**Kick-off: wooden waving greeting robot kit**

Schools and coding clubs want a tabletop robot that pupils build, program and take apart for the next class. We will make a wooden kit: a figure that notices someone coming near, raises one arm and waves. Schools buy class sets and do their own repairs, so a broken piece must be replaceable alone. Plan for 3,000 kits a year. It is a low-priced product, and cost matters in every choice.

**Needs**
- Fits a desk space 320 mm wide and 190 mm deep, and stays under 280 mm high, with the arm anywhere in its programmed travel.
- Under 400 g with its cells.
- Notices a person at 1 m. Pupils set the greeting distance in their own program.
- The arm rests low beside the body, rises fully within 1 s and waves from side to side. The hand carries nothing.
- Does not tip over with the arm stretched out.
- With the body held, a 5 N push on the tip of the waving hand breaks nothing.
- Takes the school's own micro:bit-type controller card: 52 mm wide, 1.6 mm thick, edge contacts at 1.27 mm pitch, 3.3 V signals. The card is not in the kit and must come out without dismantling the robot.
- Runs from household cells, which can be reached only with a tool.
- One switch stops the arm, even while the card is powered from a computer.
- Pupils build it with a small screwdriver, without glue or soldering, and it survives ten builds.
- Used indoors in dry classrooms.

**Means**
We have a general model and toy workshop with wood, sheet and plastics machines, printing and hand packing. Outside suppliers cover mouldings, metal parts, circuit boards, hobby electronics and fasteners.

**Design reasoning**

## What the wave asks for

The arm needs two motions: a lift from beside the body, and a sideways wave once it is up. There is no payload, so the motors carry only the arm. The hard load is a child's hand: 5 N at the tip of the arm. Ten builds without glue mean that the joints must grip, release and grip again.

## Main choices

| Question | Chosen | Alternative | Why it loses |
|---|---|---|---|
| Body | Inner frame of crossing plates, panels pressed on | Box with finger-jointed corners | The sides lean 14°. A square-cut 3 mm edge then gapes 3 × tan 14° = 0.75 mm, against a press fit of 0.1 mm |
| Arm | Two servos, lift and wave | One servo at the shoulder | It swings the hand up and down but cannot also wave it sideways |
| Sensing | Ultrasonic module | Passive infrared | It reports movement, not distance, so pupils could not set a greeting distance |
| Cells | Four AAA, 6 V | Two AAA, 3 V | The servos need at least 3 V, and two cells fall below that as they run down |
| Servo supply | 3.3 V converter | Straight from the cells | Four fresh alkaline cells exceed the servos' 6 V limit |

## A leaning body from square-cut edges

Two uprights stand 55 mm apart, centre to centre. Each is leg, body wall and head side in one piece. They are halved with a cross frame whose sill is 128 mm wide. Each lean lies in the plane of the plate that carries the panel: front and back on the uprights, sides on the cross frame. The tabs therefore leave square to the panels, and every edge can be cut square.

A base plate ties the toes. A shelf rests on them and carries the expansion board. The card socket stands in front of the skirt, so the card goes in from above.

**Tipping.** The tipping edge nearest the arm runs from the cross frame's foot to the upright's toe, 49 mm from the middle. The moving arm weighs an estimated 37 g. Taken 110 mm out and 40 mm forward, it lies 63 mm outside that edge: 0.037 × 9.81 × 63 = 23 N mm. The other 255 g, taken at the middle, resist with 0.255 × 9.81 × 49 = 123 N mm.

## Shoulder and forearm

Both joints use the same 9 g servo. I count on 0.04 N m steady, 0.12 N m at stall and 330°/s at 3.3 V.

- **Lift.** The servo bolts flat in the right skirt side, so its axis rises 14° outward. If all 37 g sat at the hand's centre, at most 87 mm from the axis, it would need 0.037 × 9.81 × 0.087 = 0.032 N m. The lift uses the full 180°, so the arm can also be lowered. Under that load the speed falls to about 330 × (1 − 0.032 / 0.12) = 242°/s, so the full travel takes 180 / 242 = 0.74 s.
- **Wave.** The servo sits 35 mm out from the panel, in the front plate of a small bracket. With the forearm's estimated 13 g all at the hand's centre: 0.013 × 9.81 × 0.066 = 0.008 N m. The program uses 90° of travel.

Each link hangs on its servo horn, with no outer bearing. A second bearing would need another plate around each servo. I accept the play, but not the load: the lift's plastic shaft is too weak for it, as its 74 MPa below shows.

**A 5 N push along the wave axis, with the forearm straight out:**
- Shoulder ribs: 9.3 mm of wood is left between the lead notch and the cheek slot. 5 × 92 / (2 × 3 × 9.3² / 6) = 5.3 MPa.
- Wave servo plate: 11.1 mm of width is left in line with the screw holes. 5 × 85 / (11.1 × 3² / 6) = 26 MPa.
- Rib noses, which stop the servo plate from being pushed forward: 6 mm of wood is left under the plate's slot. The slot grips over 3.5 mm, so the noses take 5 × 96 / 3.5 = 137 N and bend at 137 × 6.5 / (2 × 3 × 6² / 6) = 25 MPa. The direct pull adds 137 / (2 × 3 × 6) = 4 MPa, which makes 29 MPa, the highest of the three wooden parts.
- Lift servo's output shaft: the spline root is 4.3 mm thick with a 2 mm bore, and bends at 5 × 109 / 7.4 = 74 MPa. Acetal yields at about 65 MPa, and the centre screw reaches only 1 mm past this section. The wave servo's shaft gets 5 × 85 / 7.4 = 57 MPa. Both servos need metal output shafts, or the links a second bearing, before release.
- A push in the waving direction gives 5 × 0.085 = 0.42 N m, over three times stall torque, and one in the lift's direction up to 5 × 0.103 = 0.52 N m. The servo turns back, and its plastic gears take the load, though they are only sure to bear the stall torque. Before release, both horns need a slipping coupling that carries the lift's 0.032 N m and the jolt of starting, lets go below 0.12 N m and catches again at one angle only, or the program would no longer know where the arm is. The shoulder cheeks and forearm frames must give it room to turn; its setting has to be tested, and it adds parts and cost.

## Eyes, card and current

The sensor's two 16 mm cans look through 16.4 mm holes in the face, 26 mm apart, and serve as eyes. Two slotted stays hold its board without screws.

Two stalled servos draw 2 × 0.5 = 1 A at 3.3 V, so the converter is rated 2 A. The card has its own 3.1 V regulator behind a diode. A card powered from USB therefore cannot feed the servos, and the slide switch always stops the arm. A 1.5 A resetting fuse protects the cells. The battery holder is bolted to the back, and its lid is held by a screw.

## Thirty-four wooden pieces of one thickness

All the wood is 3 mm plywood, in 25 shapes. A router would need a cutter no thicker than 0.6 mm for the slits that make the tabs springy, and it leaves round corners in slots. Cutting dies would fix the slot widths, but plywood batches measure 2.7 to 3.2 mm. With a laser, the slots follow the measured sheet.

| Pieces | Material | Process | What it asks of the shape |
|---|---|---|---|
| Uprights, cross frame, base plate, shelf, head spacer | Plywood | Laser | Slots 2.9 mm wide; the open ones have 0.5 mm lead-ins |
| Body front and back, skirt sides, face, head back, head top | Plywood | Laser | Flat panels; most take 20.5 or 32 mm spring tabs |
| Sensor stays, fixed arm, its webs and ribs, cuffs | Plywood | Laser | All but the arm are pairs cut to one shape |
| Shoulder bracket, forearm and hand | Plywood | Laser | 0.9 mm pilots for the horn screws |
| Expansion board | FR4, 1.6 mm | Circuit board, soldered before packing | 57 × 51 mm, four 2.2 mm holes, small enough to stop the heads of M2 screws |

Bought parts are the servos with their horns, the sensor, battery holder, cells, connectors, switch, leads, screws and nuts.

Every screw that pupils drive is M2, with a size 0 cross. M2.5 in the battery holder and M4 in the expansion board would each take another driver. The holder's own 2.7 mm holes still stop the 3.8 mm heads. The 1.2 mm horn screws have a smaller cross, so we screw each horn to its plate before packing, and a spare plate comes with its horn on.

## Leads that must move or be unplugged

The wave servo's lead enters the skirt through a 9 mm hole. Its three-way plug measures 8.0 mm across the diagonal, so it passes. A loop of slack inside feeds the lift. The sensor's four jumpers have slack too, so the sensor comes out with them attached. The battery lead passes a 9 mm hole in the back.

## Building and repair

1. Plug the card, both servos and the filled battery holder into the board, drive the servos to zero, then unplug everything and take the cells out. Join the uprights with the head spacer, pass their toes through the cross frame's window from behind and drop them onto it. Slide in base plate and shelf from the front.
2. Build each skirt side with its arm or servo and press it on.
3. Push on the bracket, then the forearm, and fit the centre screws.
4. Plug in the leads. Press on the back, connect the battery lead and press on the front.
5. Fit the sensor, close the head, put in the cells and screw down the lid.

Front, back and face pull off for repairs. Any wooden piece can be supplied alone, but it fits only if it comes from the kit's own batch: others differ by up to 3.2 − 2.7 = 0.5 mm, against a press fit of 0.1 mm. Each piece therefore needs a laser-marked batch number, and we must store sheets of every batch for spares. A spare cut from them has the kit's own thickness, so it keeps the 0.1 mm press fit.

## Verdict on each target

| Target | Result |
|---|---|
| 320 mm wide | Met: 287 mm, 172 on the waving side and 115 on the other |
| 190 mm deep | Met: 163 mm with the arm's forward sweep |
| 280 mm high | Met: 241 mm to the antennae, about 247 mm to the raised hand |
| 400 g | Met by estimate: 292 g with cells |
| Notices a person at 1 m, distance set by program | To be tested; the module measures distance |
| Low rest, full lift in 1 s, side-to-side wave | Met by calculation: the hand's centre rests 87 mm down the panel from the lift axis, rises in 0.74 s under load and waves through 90° |
| No tipping | Met at rest: 123 against 23 N mm; fast waving to be tested |
| 5 N on the hand | Missed in the waving and lift directions until the horns can slip, and along the wave axis until the output shafts are metal or have a second bearing; the rest to be tested: rib noses, servo plate, horn screws and servo gears are the weak points |
| Card fits and comes out | Met: the socket is made for the micro:bit, with a 1.7 mm slot for the 1.6 mm card, which lifts out in front of the skirt |
| Cells need a tool | Met: screwed lid |
| Switch stops the arm | Met by the circuit, to be confirmed on the first boards |
| One small screwdriver, no glue or soldering | Met: one size 0 cross driver turns all the M2 screws, the shoulder ribs trap two nuts and fingers hold the other eight, and the horns come screwed to their plates |
| Ten builds | To be tested: every press fit wears |
| Dry classrooms | To be tested: wood shrinks in heated air, which eases the 0.1 mm press fits |
| Single-piece repair | Open until the batch numbers are drawn and sheets are stored; wooden spares can then be cut from the kit's own batch |
| Low price at 3,000 a year | Not costed: laser time, boards, bought parts and couplings must be priced before release |

The model does not yet include the slipping couplings or the room for them, the stronger shafts or a stop for the wave, and it does not show the batch numbers.

Two points stay open. Only the program limits the wave to 90°, so a wrong program can swing the hand on down against the body; the servo plate needs a stop for the forearm just past that travel. The 21-tooth spline also sets each horn only to within half a tooth, 8.6°, so the program needs a correction angle for each servo.

design.py (build123d, millimetres) builds the pieces and their assembly, and ends with product, the parts list, where each made piece names the folder of its shop programs. Its other words: bodies: what moves as one, the first standing still; joins: how the copies of a body hold; joints: a tree, each at 0 in the pose drawn; holds_by: the pair that keeps a setting, or hand, or load; flexible: thin and springy; stops: copies that meet at the end of a range; cables: drawn only; order: each copy with the way it comes from, and how far; show: about six seconds of the product at work; yearly: how many are made in a year; spec: the ratings, loads, sizes and flows of such a product; drives: what moves each axis; tools: tool points with their payload. Part 1 of 2:

FILE: design.py
"""Wooden a laser-cut plywood kit that lifts its right arm and waves when someone comes near."""
import math

from build123d import *


# ---------------------------------------------------------------- sheet and joints
SHEET = 3  # basswood plywood as its batch measures, 2.7 to 3.2; slot widths and tab heights follow it, lengths and holes stay
GRIP = 0.1  # every slot is this much tighter than what it takes; the kit has no glue
SLOT = SHEET - GRIP
LEAD_IN = 0.5  # chamfer on tabs and slot mouths
TAB = 20.5  # spring tabs in face, chest and back
SLIT, SLIT_DEPTH, SLIT_IN = 0.6, 5, 2.3  # the slit near each end of a spring tab
SPLIT_DEPTH = 4  # the one slit in the middle of a split tab
CORNER = 2
LEAD_HOLE = 9  # lets a plug through

# ---------------------------------------------------------------- uprights, cross frame, base and shelf
UPRIGHT_X = 27.5  # middle of each upright
INSIDE, OUTSIDE = UPRIGHT_X - SHEET / 2, UPRIGHT_X + SHEET / 2
TOE_Y, HEEL_Y = -45, 60
BASE_Z, BASE_W, BASE_CUT, BASE_LAP_Y = 5.5, 94, 6, -25
SHELF_Z, SHELF_W, SHELF_FRONT, SHELF_REAR, SHELF_R, SHELF_LAP_Y = 15.5, 75, -52, 49, 4, 30
SHELF_TOP = SHELF_Z + SHEET
WAIST_Y, BAY_TOP = 10.5, 74  # the bay for the board, cut out of each upright
SERVO_WAY = (-0.5, 31.5, 118, 142)  # y and z of the room for the shoulder servo and its lead
BACK_WINDOW, SPINE_Y, WINDOW_RAIL = (52, 129), 8, 10  # up the back; the wood left before and behind it
CHEST_WINDOW = (53, 134)  # up the front, with the same wood left round it
FRAME_W, FOOT_R = 128, 4
WIRE_WINDOW = (-18, 18, 80, 100)  # x and z of the window between the cross frame's upper halvings
FRAME_TOP, WING_TOP = 108, -24  # the middle's height; where the wings end below the skirt's top
WINDOW_Z, WINDOW_TOP, WINDOW_W, WINDOW_TOP_W, WINDOW_R = 13.5, 72, 107, 86, 3
FOOT_LAP_Z, FRAME_LAP_Z = 7, 90  # where the two halvings of upright and cross frame meet

# ---------------------------------------------------------------- skirt
HEM_Z, HEM_W, NECK_W, PANEL_L = 30, 125, 58.5, 140
FRONT_Y, FRONT_LEAN, BACK_LEAN = -39.5, 7, 9  # inner face at the hem; degrees from upright
OPENING_W, OPENING_H = 57, 41.5
CHEST_TAB = 77.5  # up the panel from the hem
BACK_TABS = (20, CHEST_TAB)
WALL_X, WALL_Z, WALL_SLOPE = 34.5, 165, 14  # top outer edge of a skirt side; degrees from upright
WALL_TOP, WALL_HEM = (-20.5, 37), (-37.5, 60)  # y of its corners
WALL_TAB, WALL_TABS = 32, (-45.5, -83.5)  # down the slope from its top

# ---------------------------------------------------------------- head
FACE_Y, HEAD_REAR, NECK_Z, HEAD_TOP = -29, 38, 171, 223
FACE = 161.5, (33, 163.5), (38, 203), (36.5, 225.5), 227, 7.5  # chin, jaw, cheek, brow, crown and corner radius
HEAD_BACK = 170.5, (30, 171), (33.5, 203), (32.5, 225.5), 226.5, 4
FACE_TAB_Z = 192.5
EYE_Z, EYE_PITCH, EYE_D = 196.5, 26, 16.4
MOUTH_Z, MOUTH_W, MOUTH_H = 187, 11, 3.5
ANTENNA_ROOT, ANTENNA_TIP, ANTENNA_BALL, ANTENNA_W = (8.5, 226), (12.2, 236.5), 8.4, 3
FINGER_L, FINGERS_Y = 9.5, (5, 18)  # the fingers that carry the head top
EAR_AT, EAR_D = (-8.5, 204.5), 8
CROWN_SLIT_Y, CROWN_SLIT_W, CROWN_SLIT_DEPTH = 30.5, 2.1, 8.5
SPACER_TABS = ((185, 28.5), (155, 18))  # height and length
SPACER_Z, SPACER_RIM, SPACER_WINDOW_W, SPACER_TOP_TAB = (143, HEAD_TOP), 8, 28, 16
STAY_X, STAY_TAB, STAY_PLAY = 19.5, 12, 0.2  # a stay takes each end of the sensor's board
STAY_H, STAY_TAIL_H, STAY_NECK, STAY_THROAT = 29, 18, (-16, -12), (13.6, 4)  # its throat clears can and chips

# ---------------------------------------------------------------- fixed left arm: out from the skirt side, and down its slope
FIXED_DOWN, FIXED_RIB_PITCH = -30.5, 17.5
WEB_Y, WEB_L, WEB_W, WEB_CUT, WEB_TAB = 10, 19.5, 30.5, 3, 16
FIXED_RIB_ROOT, FIXED_RIB_LAP, FIXED_RIB_END, FIXED_RIB_CUT = 5, 30, 42, 4
ARM_OUT, ARM_W = 33, 30
ARM_HALF = [(6, -1.5), (ARM_W / 2, -11), (ARM_W / 2, -90), (18.5, -110), (19, -125), (12, -139), (5, -139),
            (5, -136), (10, -124.5), (6.5, -109)]  # from the shoulder round one finger of the claw
CUFF_OUT, CUFFS_DOWN = 36, (-73.5, -87)
CUFF_L, CUFF_W, CUFF_END_R = 41, 24, 7

# ---------------------------------------------------------------- 9 g micro servo; z = 0 under its ears, the output on the axis
SERVO_L, SERVO_W, SERVO_UP, SERVO_DOWN, SERVO_NOSE = 22.8, 12.2, 6.8, 15.9, 6.1
SERVO_MID = SERVO_NOSE - SERVO_L / 2
SERVO_EARS, SERVO_EAR_T, SERVO_PITCH, SERVO_HOLE = 32.4, 2.5, 28, 2.2
SERVO_SCREWS = (SERVO_MID - SERVO_PITCH / 2, SERVO_MID + SERVO_PITCH / 2)
SERVO_WINDOW = (23.2, 12.5)
COLLAR_D, COLLAR_TOP, GEAR_CAP_D, GEAR_CAP_X = 11.6, 10.8, 5.6, -6
SPLINE_D, SPLINE_TEETH, SPLINE_TOP, SPLINE_TAP = 4.8, 21, 13.8, 5.5
SERVO_LEAD_Z, SERVO_WIRE, LEAD_ROOT = 2.5 - SERVO_DOWN, 1.1, (1.3, 3.6, 1.4)  # the stiff root of its lead, on the end wall
LEAD_NOTCH = (1.5, 4.4)  # in the end of each window, under the ear: lets that root through
HORN_SEAT, HORN_T, HUB_D, HORN_LONG, HORN_SHORT = 15, 1.5, 7, 16, 9
HORN_SCREW_R, HORN_FLOOR, PILOT_D = 10, SPLINE_TOP + 1, 0.9
HORN_PLATE_Z = HORN_SEAT - SHEET

# ---------------------------------------------------------------- shoulder bracket: forward, up, and out along the lift axis
SHOULDER_Y, SHOULDER_DOWN = 13, -33
LIFT_DRAWN, LIFT_RANGE = 5, (-135, 45)  # degrees of the wave axis above level; the forearm hangs at -135, is level at -90 and upright at 0
WAVE_LEAD_HOLE = (30, -52.5)  # y, and down the slope
CHEEK_GAP, CHEEK_H, CHEEK_IN, CHEEK_OUT, CHEEK_R, CHEEK_TAB = 20, 56, 9, 32, 4, 16
RIB_GAP, RIB_IN, RIB_LAP = 23.6, 18, 24
RIB_TAIL, RIB_WAIST, RIB_OUT, RIB_NOSE = (-21, 36.5), 39, 43.5, (39.5, 28)
RIB_NOTCH = (17, 22, 31.5)  # the servo's lead slides down it as the servo plate is halved on
NUT_ROOM = (3.2, 4.2)  # a trap for the M2 nut behind each ear
WAVE_FORWARD, WAVE_OUT = 33.5, 35
SERVO_PLATE_H, SERVO_PLATE_OUT = 40, 44.5

# ---------------------------------------------------------------- forearm: along it, across it, and forward from the wave servo's ears
WAVE_DRAWN, WAVE_RANGE = 34, (13, 103)  # degrees outward from the bracket's upright; clear of the face with the horn half a tooth off
RAIL_GAP, RAIL_ROOT, RAIL_TIP = 24, -17, 63.5
RAIL_Y = (RAIL_GAP + SHEET) / 2
RAIL_BACK, RAIL_FRONT, RAIL_NECK = 9, 28.5, (21, 29)
WRIST_BACK, WRIST_FRONT = 14.5, 25.5
HAND_Z = (WRIST_BACK + WRIST_FRONT - SHEET) / 2
ELBOW_PLATE, ELBOW_CUT, ELBOW_TAB, ELBOW_TAB_AT = (-16.5, 18), 6, 11, 2
FRAMES_AT, FRAME_LAP = (-8.5, 12.5), 20
ARM_FRAME_W, ARM_FRAME_BACK, ARM_FRAME_FRONT, ARM_FRAME_R, HORN_NOTCH = 37, 11, 31.5, 4, (6.5, 3)
HAND_AT, HAND_D, HAND_ROOT, HAND_LAP, HAND_NOTCH = 65.5, 38.5, 43.5, 53.5, 70

# ---------------------------------------------------------------- expansion board, in the robot's x and y
BOARD_W, BOARD_FRONT, BOARD_REAR, BOARD_T, BOARD_R = 57, -51, 0, 1.6, 2
BOARD_TOP = SHELF_TOP + BOARD_T
BOARD_SCREWS, BOARD_HOLE = [(x, y) for x in (-16, 16) for y in (-21.5, -5.5)], 2.2
SOCKET_Y, SOCKET_L, SOCKET_W, SOCKET_H, SOCKET_LIFT = -45.5, 56.6, 6, 11.2, 1.2
CARD_W, CARD_T, CARD_DEPTH, CARD_PITCH, CARD_WAYS = 52, 1.7, 8, 1.27, 40  # micro:bit edge connector
SOCKET_PAD_Y, SOCKET_TAIL = 3.4, 2  # each row of solder tails from the socket's middle; a tail's length
PITCH, PIN, PIN_HOLE, PIN_OUT, PIN_TAIL = 2.54, 0.64, 1, 6, 3  # 2.54 mm pin headers
BANK_X, BANK_Y = -26.5, -30  # first pin of the supply row; ground lies before it, signals behind
BANK = "P3 P0 P4 P5 P6 P7 P1 P8 P9 P10 P11 P12 P2 P13 P14 P15 P16 P19 P20".split()
PORT_X, PORT_Y = -15.6, -13.5  # first pin of the port row
PORTS = "P13 P14 P15 P16 +3V3 GND P2 GND P8 P12 +3V3 GND P19 P20 +3V3 GND".split()
SERVO_PINS, ECHO_PIN = ("P0", "P1"), "P8"
SERVO_PLUGS_X = [BANK_X + PITCH * BANK.index(pin) for pin in SERVO_PINS]
JUMPERS_X = [PORT_X + PITCH * (PORTS.index(ECHO_PIN) + k) for k in range(4)]  # echo, trigger, supply, ground
PLUG_W, PLUG_L, JUMPER_WIRE = 2.5, 14, 1.3
POWER_AT, POWER_PITCH, POWER_SOCKET, POWER_WALL, POWER_FLOOR = (24.7, -23.3), 2.5, (7.4, 5.8, 7), 0.8, 2  # JST XH, two ways
POWER_PLUG_TOP = POWER_SOCKET[2] + 2
SWITCH_AT, SWITCH_BODY, SWITCH_LEVER, SWITCH_TRAVEL = (25, -34), (12.7, 6.9, 6.5), (4, 4, 3), 4  # its lever stands out beside the card socket
SWITCH_PITCH, SWITCH_HOLE, SWITCH_SLOT = 4.7, 1.6, (0, SWITCH_BODY[1] / 2, SWITCH_BODY[2] / 2)
TAIL_ROOM = 2  # the shelf is cut away this far round the soldered pins

# ---------------------------------------------------------------- ultrasonic sensor, HC-SR04 pattern; z = 0 is its board's front
SENSOR_W, SENSOR_H, SENSOR_T = 45, 20, 1.6
CAN_D, CAN_L, CAN_BORE, CAN_PROUD = 16, 12, 13, 4.5
SENSOR_PINS_Y, SENSOR_PINS_Z = -8.7, -5.4
SENSOR_PINS_X = [PITCH * (k - 1.5) for k in range(4)]  # supply, trigger, echo, ground
SENSOR_PLUG_Y = SENSOR_PINS_Y - 1.5

# ---------------------------------------------------------------- holder for four AAA cells with a screwed lid, on the back
HOLDER_UP = 70  # its middle, up the panel from the hem
HOLDER_L, HOLDER_W, HOLDER_H, HOLDER_FLOOR, HOLDER_BAY, HOLDER_RIM, HOLDER_R = 62, 50, 15, 1.5, 49, 1, 1.5
CELL_D, CELL_L, CELL_PITCH, CONTACT_T = 10.3, 44.3, 11.8, 0.4
HOLDER_SCREWS, HOLDER_HOLE, HOLDER_HEAD = [(side * 12, side * 1.5 * CELL_PITCH) for side in (-1, 1)], 2.7, 4.7
BACK_HOLE, SUNK_HEAD = 2.2, 3.8  # for M2 screws, whose heads sit a little down in the holder's countersinks
CELL_BED = 11  # takes IEC LR03 cells up to 10.5
CELL_Z = HOLDER_FLOOR + CELL_D / 2
CELLS = [((k - 1.5) * CELL_PITCH, 1 if k % 2 else -1) for k in range(4)]  # place across, and the way its plus points
CELL_PLUS = HOLDER_BAY / 2 - CONTACT_T
LID_T, LID_PLAY, LID_TONGUE, LID_TONGUE_PITCH = 2, 0.1, (2, 8, 1), 24
LID_Z, LID_SCREW_X, LID_HOLE, LID_TAP = HOLDER_H - LID_T, -(HOLDER_L + HOLDER_BAY) / 4, 2.2, 6
BATTERY_WIRE, BATTERY_LEAD_HOLE = 1.3, (14, 31)  # across the back, and up it


# ================================================================ where the panels and links stand
def sin(degrees):
    return math.sin(math.radians(degrees))


def cos(degrees):
    return math.cos(math.radians(degrees))


def seat(origin, x_dir, z_dir):
    return Location(Plane(origin, x_dir, z_dir))


def across(y):
    """A plate that stands across the robot with its back at y."""
    return Location(Plane.XZ.offset(-y))


def point(place, *xyz):
    return (place * Pos(*xyz)).position


def way(place, *xyz):
    return point(place, *xyz) - place.position


X, Y, Z = Vector(1, 0, 0), Vector(0, 1, 0), Vector(0, 0, 1)
FRONT = seat((0, FRONT_Y, HEM_Z), X, (0, -cos(FRONT_LEAN), sin(FRONT_LEAN)))
BACK = seat((0, HEEL_Y, HEM_Z), -X, (0, cos(BACK_LEAN), sin(BACK_LEAN)))
RIGHT_WALL = seat((-WALL_X, 0, WALL_Z), -Y, (-cos(WALL_SLOPE), 0, sin(WALL_SLOPE)))
LEFT_WALL = seat((WALL_X, 0, WALL_Z), Y, (cos(WALL_SLOPE), 0, sin(WALL_SLOPE)))
FIXED = LEFT_WALL * seat((0, 0, 0), Z, -X)
SHOULDER = RIGHT_WALL * Pos(-SHOULDER_Y, SHOULDER_DOWN)
BRACKET = SHOULDER * Rot(Z=LIFT_DRAWN)
WAVE = BRACKET * seat((WAVE_FORWARD, -SERVO_MID, WAVE_OUT), Y, X)
FOREARM = WAVE * Rot(Z=WAVE_DRAWN)
SENSOR = across(FACE_Y - SHEET - CAN_PROUD + CAN_L) * Pos(0, EYE_Z)
HOLDER_ON_BACK = Location((0, HOLDER_UP, SHEET), (0, 0, -90))  # its leads at the lower end
HOLDER = BACK * HOLDER_ON_BACK
BOARD = Pos(0, 0, BOARD_TOP)
POWER = BOARD * Location((*POWER_AT, 0), (0, 0, -90))
SWITCH = BOARD * Location((*SWITCH_AT, 0), (0, 0, -90))


# ================================================================ features that the plywood pieces share
def outline(*corners, mode=Mode.ADD):
    area = sum(a[0] * b[1] - b[0] * a[1] for a, b in zip(corners, corners[1:] + corners[:1]))
    Polygon(*(corners if area > 0 else corners[::-1]), align=None, mode=mode)


def mirrored(half):
    return [*half, *[(-x, y) for x, y in reversed(half)]]


def patch(x0, x1, y0, y1, radius=0, mode=Mode.ADD):
    with Locations(((x0 + x1) / 2, (y0 + y1) / 2)):
        if radius:
            RectangleRounded(abs(x1 - x0), abs(y1 - y0), radius, mode=mode)
        else:
            Rectangle(abs(x1 - x0), abs(y1 - y0), mode=mode)


def holes(diameter, *places):
    with Locations(*places):
        Circle(diameter / 2, mode=Mode.SUBTRACT)


def tab(at, length, angle, sprung=False, split=False):
    """A tab that stands one sheet out of the edge at 'at', toward 'angle'."""
    half = length / 2
    with Locations(Location(at, angle - 90)):
        outline(*mirrored([(half, -1), (half, SHEET - LEAD_IN), (half - LEAD_IN, SHEET)]))
        if sprung:
            for x in (SLIT_IN - half, half - SLIT_IN):
                patch(x - SLIT / 2, x + SLIT / 2, SHEET - SLIT_DEPTH, SHEET + 1, mode=Mode.SUBTRACT)
        if split:
            patch(-SLIT / 2, SLIT / 2, SHEET - SPLIT_DEPTH, SHEET + 1, mode=Mode.SUBTRACT)


def mortises(length, *places, angle=90):
    with Locations(*places):
        Rectangle(length - GRIP, SLOT, rotation=angle, mode=Mode.SUBTRACT)


def halving(mouth, depth, angle):
    """An open slot for a crossing plate, from 'mouth' on the edge toward 'angle'."""
    half = SLOT / 2
    with Locations(Location(mouth, angle - 90)):
        outline(*mirrored([(half + LEAD_IN, -1), (half + LEAD_IN, 0), (half, LEAD_IN), (half, depth)]), mode=Mode.SUBTRACT)


def servo_seat():
    """Window, lead notch and screw holes for a 23 x 12 micro servo whose output is at the origin."""
    end, (depth, width) = SERVO_MID + SERVO_WINDOW[0] / 2, LEAD_NOTCH
    with Locations((SERVO_MID, 0)):
        Rectangle(*SERVO_WINDOW, mode=Mode.SUBTRACT)
    patch(SERVO_MID, end + depth, -width / 2, width / 2, mode=Mode.SUBTRACT)
    patch(SERVO_MID, SERVO_SCREWS[1], -SERVO_HOLE / 2, SERVO_HOLE / 2, mode=Mode.SUBTRACT)  # this screw's hole opens into the notch
    holes(SERVO_HOLE, *[(x, 0) for x in SERVO_SCREWS])


def up_front(s):
    return point(FRONT, 0, s, 0).Y, point(FRONT, 0, s, 0).Z


def up_back(s):
    return point(BACK, 0, s, 0).Y, point(BACK, 0, s, 0).Z


def down_wall(t):
    inner = point(LEFT_WALL, 0, t, -SHEET)
    return inner.X, inner.Z


# ================================================================ body
def make_upright():
    """Toe, waist, body wall and head side in one; drawn in the robot's y and z."""
    front_neck, back_neck = up_front((NECK_Z - HEM_Z) / cos(FRONT_LEAN)), up_back((HEEL_Y - HEAD_REAR) / sin(BACK_LEAN))
    with BuildSketch() as window:
        for side, (low, high) in ((1, map(up_back, BACK_WINDOW)), (-1, map(up_front, CHEST_WINDOW))):
            spine, rail = side * SPINE_Y, side * WINDOW_RAIL
            outline((spine, low[1]), (low[0] - rail, low[1]), (high[0] - rail, high[1]), (spine, high[1]))
        fillet(window.vertices(), CORNER)
    with BuildPart() as upright:
        with BuildSketch() as plan:
            outline((TOE_Y, 0), (HEEL_Y, 0), (HEEL_Y, HEM_Z), back_neck, (HEAD_REAR, HEAD_TOP),
                    (FACE_Y, HEAD_TOP), (FACE_Y, NECK_Z), front_neck, up_front((BAY_TOP - HEM_Z) / cos(FRONT_LEAN)),
                    (SHEET, BAY_TOP), (WAIST_Y, SHELF_TOP + 1), (WAIST_Y, SHELF_Z), (TOE_Y, SHELF_Z))
            fillet(plan.vertices().group_by(Axis.Y)[0], 1)
            tab((FACE_Y, FACE_TAB_Z), TAB, 180, sprung=True)
            tab((HEAD_REAR, FACE_TAB_Z), TAB, 0, sprung=True)
            tab(up_front(CHEST_TAB), TAB, 180 - FRONT_LEAN, sprung=True)
            for s in BACK_TABS:
                tab(up_back(s), TAB, BACK_LEAN, sprung=True)
            for y in FINGERS_Y:
                tab((y, HEAD_TOP), FINGER_L, 90)
            halving((TOE_Y, BASE_Z + SHEET / 2), BASE_LAP_Y - TOE_Y, 0)
            outline((WAIST_Y - 1, SHELF_Z), (SHELF_LAP_Y, SHELF_Z), (SHELF_LAP_Y, SHELF_Z + SLOT), (WAIST_Y + LEAD_IN, SHELF_Z + SLOT),
                    (WAIST_Y, SHELF_TOP + LEAD_IN), (WAIST_Y - 1, SHELF_TOP + LEAD_IN), mode=Mode.SUBTRACT)  # takes the shelf
            halving((0, 0), FOOT_LAP_Z, 90)
            halving((0, BAY_TOP), FRAME_LAP_Z - BAY_TOP, 90)
            for z, length in SPACER_TABS:
                mortises(length, (0, z))
            patch(*SERVO_WAY, radius=CORNER, mode=Mode.SUBTRACT)
            add(window.sketch, mode=Mode.SUBTRACT)
            holes(EAR_D, EAR_AT)
            with Locations((CROWN_SLIT_Y, HEAD_TOP)):
                Rectangle(CROWN_SLIT_W, 2 * CROWN_SLIT_DEPTH, mode=Mode.SUBTRACT)
        extrude(amount=SHEET)
    return upright.part


def make_cross_frame():
    """Stands on a straight sill along its whole width and carries the skirt sides on its wings."""
    hem_x, hem_z = down_wall(-PANEL_L)
    knee = (FRAME_W / 2, hem_z + (hem_x - FRAME_W / 2) * cos(WALL_SLOPE) / sin(WALL_SLOPE))
    wing = down_wall(WING_TOP)
    with BuildSketch() as window:
        outline(*mirrored([(WINDOW_W / 2, WINDOW_Z), (WINDOW_TOP_W / 2, WINDOW_TOP)]))
        fillet(window.vertices(), WINDOW_R)
    with BuildPart() as frame:
        with BuildSketch() as plan:
            outline(*mirrored([(FRAME_W / 2, 0), knee, wing, (UPRIGHT_X + SLOT / 2 + LEAD_IN, wing[1]), (UPRIGHT_X + SLOT / 2 + LEAD_IN, FRAME_TOP)]))
            fillet(plan.vertices().group_by(Axis.Y)[0], FOOT_R)
            add(window.sketch, mode=Mode.SUBTRACT)
            patch(*WIRE_WINDOW, WINDOW_R, Mode.SUBTRACT)
            for side in (-1, 1):
                for t in WALL_TABS:
                    x, z = down_wall(t)
                    tab((side * x, z), WALL_TAB, 90 - side * (90 - WALL_SLOPE), sprung=True)
                halving((side * UPRIGHT_X, FRAME_TOP), FRAME_TOP - FRAME_LAP_Z, -90)
                halving((side * UPRIGHT_X, WINDOW_Z), WINDOW_Z - FOOT_LAP_Z, -90)
        extrude(amount=SHEET)
    return frame.part


def make_head_spacer():
    # an open frame that spaces the uprights in neck and head
    low, high = SPACER_Z
    with BuildPart() as spacer:
        with BuildSketch():
            patch(-INSIDE, INSIDE, low, high)
            for z, length in SPACER_TABS:
                tab((INSIDE, z), length, 0, split=True)
                tab((-INSIDE, z), length, 180, split=True)
            tab((0, high), SPACER_TOP_TAB, 90)
            patch(-SPACER_WINDOW_W / 2, SPACER_WINDOW_W / 2, low + SPACER_RIM, high - SPACER_RIM, WINDOW_R, Mode.SUBTRACT)
            mortises(STAY_TAB, (-STAY_X, EYE_Z), (STAY_X, EYE_Z))
        extrude(amount=SHEET)
    return spacer.part


def make_base_plate():
    rear = -SHEET / 2
    with BuildPart() as base:
        with BuildSketch() as plan:
            patch(-BASE_W / 2, BASE_W / 2, TOE_Y, rear)
            chamfer(plan.vertices().group_by(Axis.Y)[0], BASE_CUT)
            for x in (-UPRIGHT_X, UPRIGHT_X):
                halving((x, rear), rear - BASE_LAP_Y, -90)
        extrude(amount=SHEET)
    return base.part


def make_shelf():
    with BuildPart() as shelf:
        with BuildSketch():
            patch(-SHELF_W / 2, SHELF_W / 2, SHELF_FRONT, SHELF_REAR, SHELF_R)
            for x in (-UPRIGHT_X, UPRIGHT_X):
                halving((x, SHELF_REAR), SHELF_REAR - SHELF_LAP_Y, -90)
            holes(BOARD_HOLE, *BOARD_SCREWS)
            patch(BANK_X - TAIL_ROOM, SWITCH_AT[0], BANK_Y - PITCH - TAIL_ROOM, BANK_Y + PITCH + 1.5, 1, Mode.SUBTRACT)
            patch(PORT_X - TAIL_ROOM, PORT_X + PITCH * (len(PORTS) - 1) + TAIL_ROOM, PORT_Y - TAIL_ROOM, PORT_Y + TAIL_ROOM, 1, Mode.SUBTRACT)
            patch(SWITCH_AT[0] - TAIL_ROOM, SWITCH_AT[0] + TAIL_ROOM, SWITCH_AT[1] - SWITCH_PITCH - TAIL_ROOM,
                  POWER_AT[1] + POWER_PITCH / 2 + TAIL_ROOM, 1, Mode.SUBTRACT)
        extrude(amount=SHEET)
    return shelf.part


def skirt_panel():
    with BuildSketch() as panel:
        outline(*mirrored([(HEM_W / 2, 0), (NECK_W / 2, PANEL_L)]))
        fillet(panel.vertices(), CORNER)
    return panel.sketch


def make_body_front():
    with BuildPart() as front:
        with BuildSketch():
            add(skirt_panel())
            patch(-OPENING_W / 2, OPENING_W / 2, -OPENING_H, OPENING_H, 1, Mode.SUBTRACT)
            mortises(TAB, (-UPRIGHT_X, CHEST_TAB), (UPRIGHT_X, CHEST_TAB))
        extrude(amount=SHEET)
    return front.part


def make_body_back():
    with BuildPart() as back:
        with BuildSketch():
            add(skirt_panel())
            mortises(TAB, *[(x, s) for x in (-UPRIGHT_X, UPRIGHT_X) for s in BACK_TABS])
            holes(BACK_HOLE, *[point(HOLDER_ON_BACK, x, y, -SHEET) for x, y in HOLDER_SCREWS])
            holes(LEAD_HOLE, BATTERY_LEAD_HOLE)
        extrude(amount=SHEET)
    return back.part


def skirt_side(side):
    """Seen from outside; side is 1 on the robot's left and -1 on its right."""
    with BuildSketch() as panel:
        outline(*[(side * y, 0) for y in WALL_TOP], *[(side * y, -PANEL_L) for y in reversed(WALL_HEM)])
        fillet(panel.vertices(), 1)
        mortises(WALL_TAB, *[(0, t) for t in WALL_TABS])
    return panel.sketch


def make_right_skirt():
    with BuildPart() as skirt:
        with BuildSketch():
            add(skirt_side(-1))
            with Locations((-SHOULDER_Y, SHOULDER_DOWN)):
                servo_seat()
            holes(LEAD_HOLE, (-WAVE_LEAD_HOLE[0], WAVE_LEAD_HOLE[1]))
        extrude(amount=SHEET)
    return skirt.part


def make_left_skirt():
    with BuildPart() as skirt:
        with BuildSketch():
            add(skirt_side(1))
            mortises(WEB_TAB, (-WEB_Y, FIXED_DOWN), (WEB_Y, FIXED_DOWN))
        extrude(amount=SHEET)
    return skirt.part


# ================================================================ head
def head_plate(chin, jaw, cheek, brow, crown, radius):
    jaw, cheek, brow = ([(side * x, z) for side in (-1, 1)] for x, z in (jaw, cheek, brow))
    with BuildSketch() as plate:
        with BuildLine():
            ThreePointArc(jaw[0], (0, chin), jaw[1])
            ThreePointArc(jaw[1], cheek[1], brow[1])
            ThreePointArc(brow[1], (0, crown), brow[0])
            ThreePointArc(brow[0], cheek[0], jaw[0])
        make_face()
        fillet(plate.vertices(), radius)
        mortises(TAB, (-UPRIGHT_X, FACE_TAB_Z), (UPRIGHT_X, FACE_TAB_Z))
    return plate.sketch


def make_face_plate():
    (root_x, root_z), (tip_x, tip_z) = ANTENNA_ROOT, ANTENNA_TIP
    with BuildPart() as face:
        with BuildSketch():
            add(head_plate(*FACE))
            for side in (-1, 1):
                SlotCenterPoint((side * (root_x + tip_x) / 2, (root_z + tip_z) / 2), (side * tip_x, tip_z), ANTENNA_W)
                with Locations((side * tip_x, tip_z)):
                    Circle(ANTENNA_BALL / 2)
            holes(EYE_D, (-EYE_PITCH / 2, EYE_Z), (EYE_PITCH / 2, EYE_Z))
            with Locations((0, MOUTH_Z)):
                Rectangle(MOUTH_W, MOUTH_H, mode=Mode.SUBTRACT)
        extrude(amount=SHEET)
    return face.part


def make_head_back():
    with BuildPart() as back:
        extrude(head_plate(*HEAD_BACK), amount=SHEET)
    return back.part


def make_head_top():
    with BuildPart() as top:
        with BuildSketch():
            patch(-OUTSIDE, OUTSIDE, FACE_Y, HEAD_REAR)
            with Locations(*[(x, y) for x in (-OUTSIDE, OUTSIDE) for y in FINGERS_Y]):
                Rectangle(2 * SHEET - GRIP, FINGER_L - GRIP, mode=Mode.SUBTRACT)
            mortises(SPACER_TOP_TAB, (0, 0), angle=0)
        extrude(amount=SHEET)
    return top.part


def make_sensor_stay():
    """Slides over one end of the sensor's board and is shut in between face and head spacer."""
    front, rear, board, (throat_h, throat_depth) = FACE_Y + STAY_PLAY, -SHEET / 2, SENSOR.position.Y, STAY_THROAT
    half = [(front, STAY_H / 2), (STAY_NECK[0], STAY_H / 2), (STAY_NECK[1], STAY_TAIL_H / 2), (rear, STAY_TAIL_H / 2)]
    with BuildPart() as stay:
        with BuildSketch():
            outline(*half, *[(y, -z) for y, z in reversed(half)])
            tab((rear, 0), STAY_TAB, 0)
            with Locations((board + SENSOR_T / 2, 0)):
                Rectangle(SENSOR_T + 2 * STAY_PLAY, SENSOR_H + 3 * STAY_PLAY, mode=Mode.SUBTRACT)
            patch(FACE_Y, board + throat_depth, -throat_h / 2, throat_h / 2, mode=Mode.SUBTRACT)
        extrude(amount=SHEET)
    return stay.part


# ================================================================ fixed arm
FIXED_RIBS = (FIXED_DOWN + FIXED_RIB_PITCH / 2, FIXED_DOWN - FIXED_RIB_PITCH / 2)


def make_fixed_web():
    with BuildPart() as web:
        with BuildSketch() as plan:
            patch(0, WEB_L, FIXED_DOWN - WEB_W / 2, FIXED_DOWN + WEB_W / 2)
            chamfer(plan.vertices().group_by(Axis.X)[-1], WEB_CUT)
            tab((0, FIXED_DOWN), WEB_TAB, 180)
            for t in FIXED_RIBS:
                halving((WEB_L, t), WEB_L - FIXED_RIB_ROOT, 180)
        extrude(amount=SHEET)
    return web.part


def make_fixed_rib():
    with BuildPart() as rib:
        with BuildSketch() as plan:
            patch(FIXED_RIB_ROOT, FIXED_RIB_END, -WEB_Y - SHEET / 2, WEB_Y + SHEET / 2)
            chamfer(plan.vertices().group_by(Axis.X)[-1], FIXED_RIB_CUT)
            patch(0, FIXED_RIB_ROOT, SHEET / 2 - WEB_Y, WEB_Y - SHEET / 2)  # tongue between the webs
            chamfer(plan.vertices().group_by(Axis.X)[0], LEAD_IN)
            halving((FIXED_RIB_END, 0), FIXED_RIB_END - FIXED_RIB_LAP, 180)
        extrude(amount=SHEET)
    return rib.part


def make_fixed_arm():
    inner, outer = ARM_OUT - ARM_W / 2, ARM_OUT + ARM_W / 2
    with BuildPart() as arm:
        with BuildSketch() as plan:
            with Locations((ARM_OUT, 0)):
                outline(*mirrored(ARM_HALF))
            fillet(plan.vertices(), 1)
            for t in FIXED_RIBS:
                halving((inner, t), FIXED_RIB_LAP - inner, 0)
            for t in CUFFS_DOWN:
                halving((outer, t), outer - CUFF_OUT, 180)
        extrude(amount=SHEET)
    return arm.part


def make_cuff():
    """A four-arc oval."""
    a, b, r = CUFF_L / 2, CUFF_W / 2, CUFF_END_R
    flank = (a * a + b * b - 2 * a * r) / (2 * (b - r))
    tip = math.sqrt(b * (2 * flank - b))
    with BuildPart() as cuff:
        with BuildSketch() as plan:
            with BuildLine():
                ThreePointArc((tip, 0), (0, b), (-tip, 0))
                ThreePointArc((-tip, 0), (0, -b), (tip, 0))
            make_face()
            fillet(plan.vertices(), r)
            halving((LEAD_IN - a, 0), a - LEAD_IN, 0)
        extrude(amount=SHEET)
    return cuff.part


# ================================================================ shoulder bracket
RIB_Y = (RIB_GAP + SHEET) / 2
CHEEK_X = (CHEEK_GAP + SHEET) / 2
SHOULDER_PILOTS = [(0, -HORN_SCREW_R), (0, HORN_SCREW_R)]
ELBOW_PILOTS = [(-HORN_SCREW_R, 0), (HORN_SCREW_R, 0), *SHOULDER_PILOTS]  # the pair across is spare


def make_shoulder_plate():
    with BuildPart() as plate:
        with BuildSketch():
            Rectangle(CHEEK_GAP, CHEEK_H)
            tab((CHEEK_GAP / 2, 0), CHEEK_TAB, 0, split=True)
            tab((-CHEEK_GAP / 2, 0), CHEEK_TAB, 180, split=True)
            holes(HUB_D + 0.3, (0, 0))
        extrude(amount=SHEET)
        with Locations(*[(x, y, SHEET) for x, y in SHOULDER_PILOTS]):
            Hole(PILOT_D / 2)
    return plate.part


def make_shoulder_cheek():
    with BuildPart() as cheek:
        with BuildSketch() as plan:
            patch(-CHEEK_H / 2, CHEEK_H / 2, CHEEK_IN, CHEEK_OUT)
            fillet(plan.vertices().group_by(Axis.Y)[-1], CHEEK_R)
            fillet(plan.vertices().group_by(Axis.Y)[0], CORNER)
            mortises(CHEEK_TAB, (0, HORN_PLATE_Z + SHEET / 2), angle=0)
            for x in (-RIB_Y, RIB_Y):
                halving((x, CHEEK_OUT), CHEEK_OUT - RIB_LAP, -90)
        extrude(amount=SHEET)
    return cheek.part


def make_shoulder_rib():
    plate_back = WAVE_FORWARD - SHEET
    (tail, tail_out), (nose, nose_out), (notch_back, notch_front, notch_in) = RIB_TAIL, RIB_NOSE, RIB_NOTCH
    nut_in, nut_out, nut_back = WAVE_OUT - NUT_ROOM[1] / 2, WAVE_OUT + NUT_ROOM[1] / 2, plate_back - NUT_ROOM[0]
    with BuildPart() as rib:
        with BuildSketch() as plan:
            outline((tail, RIB_IN), (nose, RIB_IN), (nose, nose_out), (plate_back, nose_out), (plate_back, nut_in), (nut_back, nut_in),
                    (nut_back, nut_out), (plate_back, nut_out), (plate_back, RIB_OUT), (notch_front, RIB_OUT), (notch_front, notch_in),
                    (notch_back, notch_in), (notch_back, RIB_WAIST), (tail, tail_out))
            fillet(plan.vertices().filter_by_position(Axis.Y, notch_in - 0.1, notch_in + 0.1), CORNER)
            for x in (-CHEEK_X, CHEEK_X):
                halving((x, RIB_IN), RIB_LAP - RIB_IN, 90)
            halving((plate_back + SHEET / 2, nose_out), nose_out - RIB_LAP, -90)
        extrude(amount=SHEET)
    return rib.part


def make_servo_plate():
    """Drawn about the wave axis."""
    inner = RIB_IN - WAVE_OUT
    with BuildPart() as plate:
        with BuildSketch():
            patch(SERVO_MID - SERVO_PLATE_H / 2, SERVO_MID + SERVO_PLATE_H / 2, inner, SERVO_PLATE_OUT - WAVE_OUT, CORNER)
            servo_seat()
            for x in (SERVO_MID - RIB_Y, SERVO_MID + RIB_Y):
                halving((x, inner), RIB_LAP - RIB_IN, 90)
        extrude(amount=SHEET)
    return plate.part


# ================================================================ forearm
def make_elbow_plate():
    with BuildPart() as plate:
        with BuildSketch() as plan:
            patch(*ELBOW_PLATE, -RAIL_GAP / 2, RAIL_GAP / 2)
            chamfer(plan.vertices(), ELBOW_CUT)
            tab((ELBOW_TAB_AT, RAIL_GAP / 2), ELBOW_TAB, 90, split=True)
            tab((ELBOW_TAB_AT, -RAIL_GAP / 2), ELBOW_TAB, -90, split=True)
            holes(HUB_D + 0.3, (0, 0))
        extrude(amount=SHEET)
        with Locations(*[(x, y, SHEET) for x, y in ELBOW_PILOTS]):
            Hole(PILOT_D / 2)
    return plate.part


def make_forearm_rail():
    with BuildPart() as rail:
        with BuildSketch() as plan:
            outline((RAIL_ROOT, RAIL_BACK), (RAIL_NECK[0], RAIL_BACK), (RAIL_NECK[1], WRIST_BACK), (RAIL_TIP, WRIST_BACK),
                    (RAIL_TIP, WRIST_FRONT), (RAIL_NECK[0], RAIL_FRONT), (RAIL_ROOT, RAIL_FRONT))
            fillet(plan.vertices(), 1)
            mortises(ELBOW_TAB, (ELBOW_TAB_AT, HORN_PLATE_Z + SHEET / 2), angle=0)
            for x in FRAMES_AT:
                halving((x, RAIL_FRONT), RAIL_FRONT - FRAME_LAP, -90)
            halving((RAIL_TIP, HAND_Z + SHEET / 2), RAIL_TIP - HAND_LAP, 180)
        extrude(amount=SHEET)
    return rail.part


def make_forearm_frame():
    with BuildPart() as frame:
        with BuildSketch() as plan:
            patch(-ARM_FRAME_W / 2, ARM_FRAME_W / 2, ARM_FRAME_BACK, ARM_FRAME_FRONT)
            fillet(plan.vertices().group_by(Axis.Y)[-1], ARM_FRAME_R)
            patch(-RAIL_Y, RAIL_Y, ARM_FRAME_BACK, HORN_SEAT, mode=Mode.SUBTRACT)  # rests on the elbow plate
            with Locations((0, HORN_SEAT)):
                Rectangle(HORN_NOTCH[0], 2 * HORN_NOTCH[1], mode=Mode.SUBTRACT)  # bridges the horn and its screw
            for x in (-RAIL_Y, RAIL_Y):
                halving((x, ARM_FRAME_BACK), FRAME_LAP - ARM_FRAME_BACK, 90)
        extrude(amount=SHEET)
    return frame.part


def make_hand():
    with BuildPart() as hand:
        with BuildSketch():
            with Locations((HAND_AT, 0)):
                Circle(HAND_D / 2)
            for y in (-RAIL_Y, RAIL_Y):
                patch(HAND_ROOT, HAND_AT, y - 1.5 * SHEET, y + 1.5 * SHEET, 1)
                halving((HAND_ROOT, y), HAND_LAP - HAND_ROOT, 0)
            patch(HAND_NOTCH, HAND_AT + HAND_D, -SHEET / 2, SHEET / 2, mode=Mode.SUBTRACT)
        extrude(amount=SHEET)
    return hand.part


# ================================================================ expansion board
def row(x, y, count):
    return [(x + PITCH * k, y) for k in range(count)]


def make_expansion_board():
    with BuildPart() as board:
        with BuildSketch():
            patch(-BOARD_W / 2, BOARD_W / 2, BOARD_FRONT, BOARD_REAR, BOARD_R)
            holes(BOARD_HOLE, *BOARD_SCREWS)
            holes(PIN_HOLE, *[p for k in (-1, 0, 1) for p in row(BANK_X, BANK_Y + k * PITCH, len(BANK))], *row(PORT_X, PORT_Y, len(PORTS)),
                  *[(POWER_AT[0], POWER_AT[1] + k * POWER_PITCH / 2) for k in (-1, 1)])
            holes(SWITCH_HOLE, *[(SWITCH_AT[0], SWITCH_AT[1] + k * SWITCH_PITCH) for k in (-1, 0, 1)])
        extrude(amount=BOARD_T)
    return board.part


# ================================================================ bought: connectors and switch
ON = (Align.CENTER, Align.CENTER, Align.MIN)
UNDER = (Align.CENTER, Align.CENTER, Align.MAX)


def make_socket_contacts():
    """Each contact rises from its solder tail and reaches over to the card's slot."""
    heel, toe, nose = SOCKET_PAD_Y - SOCKET_TAIL / 2, SOCKET_PAD_Y + SOCKET_TAIL / 2, SOCKET_H - CARD_DEPTH / 2
    with BuildPart() as contact:
        with BuildSketch(Plane.YZ):
            outline((heel - 0.3, 0), (toe, 0), (toe, 0.25), (heel, 0.25), (heel, nose), (CARD_T / 2 - 0.15, nose), (CARD_T / 2 - 0.15, nose - 0.4),
                    (heel - 0.3, nose - 0.4))
        extrude(amount=0.2, both=True)
    with BuildPart() as contacts:
        with Locations(Rot(Z=0), Rot(Z=180)), GridLocations(CARD_PITCH, 0, CARD_WAYS, 1):
            add(contact.part)
    return contacts.part


def make_card_socket():
    with BuildPart() as socket:
        Box(SOCKET_L, SOCKET_W, SOCKET_H, align=ON)
        chamfer(socket.edges().filter_by(Axis.Z), 0.4)
        Box(CARD_W, SOCKET_W, SOCKET_LIFT, align=ON, mode=Mode.SUBTRACT)
        with Locations((0, 0, SOCKET_H)):
            Box(CARD_W, CARD_T, CARD_DEPTH, align=UNDER, mode=Mode.SUBTRACT)
        chamfer(socket.faces().sort_by(Axis.Z)[-1].inner_wires()[0].edges(), 0.7)
        add(make_socket_contacts(), mode=Mode.SUBTRACT)
    return socket.part


def make_header_pin():
    with BuildPart() as pin:
        with Locations((0, 0, -PIN_TAIL)):
            Box(PIN, PIN, PIN_TAIL + PITCH + PIN_OUT, align=ON)
    return pin.part


def header_bar(count):
    with BuildPart() as bar:
        with BuildSketch():
            patch(-PITCH / 2, PITCH * (count - 0.5), -PLUG_W / 2, PLUG_W / 2)
            with Locations(*row(0, 0, count)):
                Rectangle(PIN, PIN, mode=Mode.SUBTRACT)
        extrude(amount=PITCH)
    return bar.part


def plug_housing(ways):
    """A 2.54 mm crimp housing with its mouth on z = 0; the contacts inside grip the pins."""
    with BuildPart() as plug:
        Box(PLUG_W, PLUG_W + PITCH * (ways - 1), PLUG_L, align=ON)
        with GridLocations(0, PITCH, 1, ways):
            Box(PIN - 0.04, PIN - 0.04, PIN_OUT + 1, align=ON, mode=Mode.SUBTRACT)
            with Locations((PLUG_W / 2, 0, PLUG_L / 2)):
                Box(0.6, 1.4, 4, mode=Mode.SUBTRACT)  # latch window
    return plug.part


def make_power_socket():
    length, width, height = POWER_SOCKET
    with BuildPart() as socket:
        Box(length, width, height, align=ON)
        with Locations((0, 0, POWER_FLOOR)):
            Box(length - 2 * POWER_WALL, width - 2 * POWER_WALL, height, align=ON, mode=Mode.SUBTRACT)
            with Locations((0, width / 2, 0)):
                Box(1.6, width, height, align=ON, mode=Mode.SUBTRACT)  # keyway
        with GridLocations(POWER_PITCH, 0, 2, 1):
            Box(PIN, PIN, PIN_TAIL, align=UNDER)
    return socket.part


def make_power_plug():
    length, width, height = (size - 2 * POWER_WALL + 0.04 for size in POWER_SOCKET)
    with BuildPart() as plug:
        with Locations((0, 0, POWER_FLOOR)):
            Box(length, width, POWER_PLUG_TOP - POWER_FLOOR, align=ON)
            with Locations((0, width / 2, 0)):
                Box(1.4, 2 * POWER_WALL, height, align=ON)  # key
        with Locations((0, 0, POWER_PLUG_TOP)):
            Box(POWER_SOCKET[0], width, 1, align=UNDER)
    return plug.part


def make_switch_body():
    with BuildPart() as body:
        Box(*SWITCH_BODY, align=ON)
        with Locations(SWITCH_SLOT):
            Box(SWITCH_LEVER[0] + SWITCH_TRAVEL, 2, SWITCH_LEVER[2] + 0.2, mode=Mode.SUBTRACT)
        with GridLocations(SWITCH_PITCH, 0, 3, 1):
            Box(1.2, 0.5, PIN_TAIL, align=UNDER)
    return body.part


def make_switch_lever():
    length, out, height = SWITCH_LEVER
    with BuildPart() as lever:
        with Locations(SWITCH_SLOT), Locations((0, out, 0)):
            Box(length, out + 0.95, height, align=(Align.CENTER, Align.MAX, Align.CENTER))
    return lever.part


# ================================================================ bought: servo and horn
def spline():
    """21 teeth on 4.8 mm."""
    with BuildSketch() as teeth:
        outline(*[((SPLINE_D / 2 - 0.25 * (k % 2)) * cos(k * 180 / SPLINE_TEETH), (SPLINE_D / 2 - 0.25 * (k % 2)) * sin(k * 180 / SPLINE_TEETH))
                  for k in range(2 * SPLINE_TEETH)])
    return teeth.sketch


def make_servo_case():
    with BuildPart() as case:
        with BuildSketch(Plane.XY.offset(-SERVO_DOWN)):
            with Locations((SERVO_MID, 0)):
                RectangleRounded(SERVO_L, SERVO_W, 0.6)
        extrude(amount=SERVO_DOWN + SERVO_UP)
        for z in (-4, 4.5 - SERVO_DOWN):  # seams of gear cap, middle body and bottom cover
            with BuildSketch(Plane.XY.offset(z)):
                with Locations((SERVO_MID, 0)):
                    Rectangle(SERVO_L + 1, SERVO_W + 1)
                    Rectangle(SERVO_L - 0.5, SERVO_W - 0.5, mode=Mode.SUBTRACT)
            extrude(amount=0.25, mode=Mode.SUBTRACT)
        with BuildSketch():
            with Locations((SERVO_MID, 0)):
                RectangleRounded(SERVO_EARS, SERVO_W, 1)
            holes(SERVO_HOLE, *[(x, 0) for x in SERVO_SCREWS])
        extrude(amount=SERVO_EAR_T)
        with BuildSketch(Plane.XY.offset(SERVO_UP)):
            Circle(COLLAR_D / 2)
            with Locations((GEAR_CAP_X, 0)):
                Circle(GEAR_CAP_D / 2)
        extrude(amount=COLLAR_TOP - SERVO_UP)
        with Locations((SERVO_NOSE, 0, SERVO_LEAD_Z)):
            Box(*LEAD_ROOT, align=(Align.MIN, Align.CENTER, Align.CENTER))
        with Locations((0, 0, COLLAR_TOP)):
            Hole(SPLINE_D / 2 + 0.05, COLLAR_TOP - SERVO_UP)  # the output's plain bush
    return case.part


def make_servo_output():
    with BuildPart() as output:
        with Locations((0, 0, SERVO_UP + 0.05)):
            Cylinder(SPLINE_D / 2, COLLAR_TOP - SERVO_UP, align=ON)
        with BuildSketch(Plane.XY.offset(COLLAR_TOP)):
            add(spline())
        extrude(amount=SPLINE_TOP - COLLAR_TOP)
        with Locations((0, 0, SPLINE_TOP)):
            Hole(1, SPLINE_TAP)
    return output.part


def make_horn():
    """The cross horn that is packed with the servo, its long arms along x."""
    hub_low, top = COLLAR_TOP + 0.5, HORN_SEAT + HORN_T
    with BuildPart() as horn:
        with BuildSketch(Plane.XY.offset(HORN_SEAT)):
            outline(*mirrored([(0.5, -3.2), (HORN_LONG - 2, -2), (HORN_LONG - 2, 2), (0.5, 3.2)]))
            with GridLocations(2 * HORN_LONG - 4, 0, 2, 1):
                Circle(2)
            SlotOverall(2 * HORN_SHORT, 4, rotation=90)
            holes(1.3, (-HORN_SCREW_R, 0), (HORN_SCREW_R, 0))
            holes(1, *[(side * x, 0) for side in (-1, 1) for x in (6, 8, 12, 14)], (0, -7), (0, 7))
        extrude(amount=HORN_T)
        with Locations((0, 0, hub_low)):
            Cylinder(HUB_D / 2, top - hub_low, align=ON)
        with BuildSketch(Plane.XY.offset(hub_low)):
            add(spline())
        extrude(amount=SPLINE_TOP - hub_low, mode=Mode.SUBTRACT)
        with Locations((0, 0, top)):
            CounterBoreHole(1.1, 2.3, top - HORN_FLOOR)
    return horn.part


# ================================================================ bought: sensor
def make_sensor_board():
    with BuildPart() as board:
        with BuildSketch():
            RectangleRounded(SENSOR_W, SENSOR_H, 0.5)
            holes(1.8, (1.8 - SENSOR_W / 2, SENSOR_H / 2 - 1.8), (SENSOR_W / 2 - 1.8, 1.8 - SENSOR_H / 2))
        extrude(amount=-SENSOR_T)
    return board.part


def make_sensor_chips():
    """Amplifier, controller and driver on the back, and the angled header's bar."""
    with BuildPart() as chips:
        with BuildSketch(Plane.XY.offset(-SENSOR_T)):
            with Locations((17, 0), (0, 1)):
                Rectangle(8.7, 3.9)
            with Locations((-18.5, 0)):
                Rectangle(3.9, 9.9)
        extrude(amount=-1.6)
        with Locations((0, SENSOR_PINS_Y, -SENSOR_T)):
            Box(4 * PITCH, PLUG_W, PLUG_W, align=UNDER)
    return chips.part


def make_sensor_pins():
    bar_top, tip = -SENSOR_T - PLUG_W, SENSOR_PLUG_Y - PIN_OUT
    with BuildPart() as pins:
        for x in SENSOR_PINS_X:
            with Locations((x, SENSOR_PINS_Y, bar_top)):
                Box(PIN, PIN, bar_top - SENSOR_PINS_Z, align=UNDER)
            with Locations((x, SENSOR_PINS_Y + PIN / 2, SENSOR_PINS_Z)):
                Box(PIN, SENSOR_PINS_Y + PIN / 2 - tip, PIN, align=(Align.CENTER, Align.MAX, Align.CENTER))
    return pins.part


def make_sensor_crystal():
    with BuildPart() as crystal:
        with BuildSketch():
            with Locations((0, SENSOR_H / 2 - 2.5)):
                SlotOverall(10, 3.8)
        extrude(amount=3.5)
    return crystal.part


def make_sensor_can():
    with BuildPart() as can:
        with BuildSketch(Plane.XZ):
            outline((0, 0), (CAN_D / 2, 0), (CAN_D / 2, CAN_L - 0.5), (CAN_D / 2 - 0.5, CAN_L), (CAN_BORE / 2, CAN_L), (CAN_BORE / 2, 1),
                    (1, 1), (1, CAN_L - 4), (3, CAN_L - 2.5), (3, CAN_L - 2.2), (0, CAN_L - 3.4))  # with the resonator cone
        revolve(axis=Axis.Z)
    return can.part


def make_sensor_liner():
    with BuildPart() as liner:
        with BuildSketch(Plane.XZ):
            outline((1, 1), (CAN_BORE / 2, 1), (CAN_BORE / 2, CAN_L - 0.2), (CAN_BORE / 2 - 1.2, CAN_L - 0.2), (CAN_BORE / 2 - 1.2, CAN_L - 4), (1, CAN_L - 4))
        revolve(axis=Axis.Z)
    return liner.part


# ================================================================ bought: battery holder and cells
def make_battery_tray():
    reach, width, thickness = LID_TONGUE
    with BuildPart() as tray:
        Box(HOLDER_L, HOLDER_W, HOLDER_H, align=ON)
        fillet(tray.edges().filter_by(Axis.Z), HOLDER_R)
        with Locations(*[(0, y, HOLDER_FLOOR) for y, _ in CELLS]):
            Box(HOLDER_BAY, CELL_BED, HOLDER_H, align=ON, mode=Mode.SUBTRACT)
        with Locations((0, 0, CELL_Z)):
            Box(HOLDER_BAY / 2, 3 * CELL_PITCH, HOLDER_H, align=ON, mode=Mode.SUBTRACT)  # room for fingers
        with BuildSketch(Plane.XY.offset(LID_Z)):  # the lid's rebate, open at the screw's end
            patch(-HOLDER_L, HOLDER_BAY / 2, HOLDER_RIM - HOLDER_W / 2, HOLDER_W / 2 - HOLDER_RIM)
        extrude(amount=LID_T, mode=Mode.SUBTRACT)
        with Locations((HOLDER_BAY / 2, 0, LID_Z)), GridLocations(0, LID_TONGUE_PITCH, 1, 2):
            Box(2 * (reach + LID_PLAY), width + 2 * LID_PLAY, thickness + LID_PLAY, align=ON, mode=Mode.SUBTRACT)
        with Locations((LID_SCREW_X, 0, LID_Z)):
            Hole(1, LID_TAP)
        with Locations(*[(x, y, HOLDER_FLOOR) for x, y in HOLDER_SCREWS]):
            CounterSinkHole(HOLDER_HOLE / 2, HOLDER_HEAD / 2, counter_sink_angle=90)
    return tray.part

def make_battery_lid():
    """Two tongues hook into the tray at one end, and a screw holds the other, so that it takes a tool to reach the cells."""
    reach, width, thickness = LID_TONGUE
    half = HOLDER_W / 2 - HOLDER_RIM - LID_PLAY
    with BuildPart() as lid:
        with BuildSketch(Plane.XY.offset(LID_Z)):
            patch(-HOLDER_L / 2, HOLDER_BAY / 2 - LID_PLAY, -half, half, 0.5)
            holes(LID_HOLE, (LID_SCREW_X, 0))
        extrude(amount=LID_T)
        with Locations((HOLDER_BAY / 2, 0, LID_Z)), GridLocations(0, LID_TONGUE_PITCH, 1, 2):
            Box(2 * reach, width, thickness, align=ON)
        with Locations((HOLDER_BAY / 4, 0, HOLDER_H)), GridLocations(2, 0, 5, 1):
            Box(0.8, 20, 1, mode=Mode.SUBTRACT)  # grip for the thumb
    return lid.part


def make_battery_contacts():
    """A plate at each plus end and a conical spring at each minus end, which the cell presses in."""
    spring = 2 * CELL_PLUS - CELL_L + 0.3
    with BuildPart() as contacts:
        for y, plus in CELLS:
            with Locations(*[(side * (CELL_PLUS + CONTACT_T / 2), y, CELL_Z) for side in (-1, 1)]):
                Box(CONTACT_T, 8, 7)
            with Locations(Location((-plus * CELL_PLUS, y, CELL_Z), (0, 90 * plus, 0))):
                Cone(3.2, 2, spring, align=ON)
                Cone(2.7, 1.5, spring, align=ON, mode=Mode.SUBTRACT)
    return contacts.part


def make_cell():
    with BuildPart() as cell:
        Cylinder(CELL_D / 2, CELL_L - 1.2, align=ON)
        chamfer(cell.edges().filter_by(GeomType.CIRCLE), 0.4)
        Cylinder(1.85, CELL_L, align=ON)
    return cell.part


# ================================================================ bought: screws and nuts
def recess(size):
    Box(size, size / 5, size / 2, align=UNDER, mode=Mode.SUBTRACT)
    Box(size / 5, size, size / 2, align=UNDER, mode=Mode.SUBTRACT)


def pan_screw(d, length, head_d, head_h, tip=0.12):
    with BuildPart() as screw:
        with BuildSketch(Plane.XZ):
            outline((0, -length), (d / 2 - min(tip, 0.4) * d, -length), (d / 2, tip * d - length), (d / 2, 0), (head_d / 2, 0),
                    (head_d / 2, 0.45 * head_h), (0.3 * head_d, head_h), (0, head_h))
        revolve(axis=Axis.Z)
        with Locations((0, 0, head_h)):
            recess(head_d / 2)
    return screw.part


def countersunk_screw(d, length, head_d):
    with BuildPart() as screw:
        with BuildSketch(Plane.XZ):
            outline((0, -length), (0.4 * d, -length), (d / 2, 0.1 * d - length), (d / 2, (d - head_d) / 2), (head_d / 2, 0), (0, 0))
        revolve(axis=Axis.Z)
        recess(head_d / 2)
    return screw.part


def hex_nut(d, flats, height):
    with BuildPart() as nut:
        with BuildSketch():
            RegularPolygon(flats / 2, 6, major_radius=False)
            Circle(d / 2, mode=Mode.SUBTRACT)
        extrude(amount=height)
    return nut.part


# ================================================================ wiring
def lead(colours, d, *stations):
    """Wires side by side. A station is (body, point, heading, step from one wire to the next)."""
    middle = (len(colours) - 1) / 2
    return [{"d": d, "finish": f"{colour} plastic",
             "through": [[body, list(Vector(at) + Vector(step) * (k - middle)), list(Vector(heading).normalized())] for body, at, heading, step in stations]}
            for k, colour in enumerate(colours)]


def on(body, place, at, heading, step):
    return body, point(place, *at), way(place, *heading), way(place, *step)


SERVO_COLOURS, RIBBON = ("#5a2a14", "red", "orange"), SERVO_WIRE + 0.05
PLUG_TOP = BOARD_TOP + PITCH + PLUG_L
OUTLET = (SERVO_NOSE + LEAD_ROOT[0], 0, SERVO_LEAD_Z)
LEAD_HOLE_SEAT = RIGHT_WALL * Pos(-WAVE_LEAD_HOLE[0], WAVE_LEAD_HOLE[1])

SHOULDER_LEAD = lead(
    SERVO_COLOURS, SERVO_WIRE,
    on("frame", SHOULDER, OUTLET, (1, 0, 0), (0, RIBBON, 0)),
    on("frame", SHOULDER, (OUTLET[0] + 5, 0, SERVO_LEAD_Z - 5), (0, 0, -1), (0, RIBBON, 0)),
    ("frame", (-16, 5, 116), -Z, X * RIBBON),
    ("frame", (-14, 13, 84), Y, X * RIBBON),  # the spare length of the 250 mm lead hangs behind the cross frame
    ("frame", (-12, 22, 102), Z, X * RIBBON),
    ("frame", (-10, 30, 118), Y, X * RIBBON),
    ("frame", (-12, 39, 98), -Z, X * RIBBON),
    ("frame", (-17, 22, 71), (0, -1, -0.3), X * RIBBON),
    ("frame", (-21, -5, 66), (0, -1, -0.3), X * RIBBON),
    ("frame", (SERVO_PLUGS_X[0], BANK_Y + 2, 50), (0, -0.4, -1), (0.9, 0.9, 0)),
    ("frame", (SERVO_PLUGS_X[0], BANK_Y, PLUG_TOP), -Z, Y * PITCH))
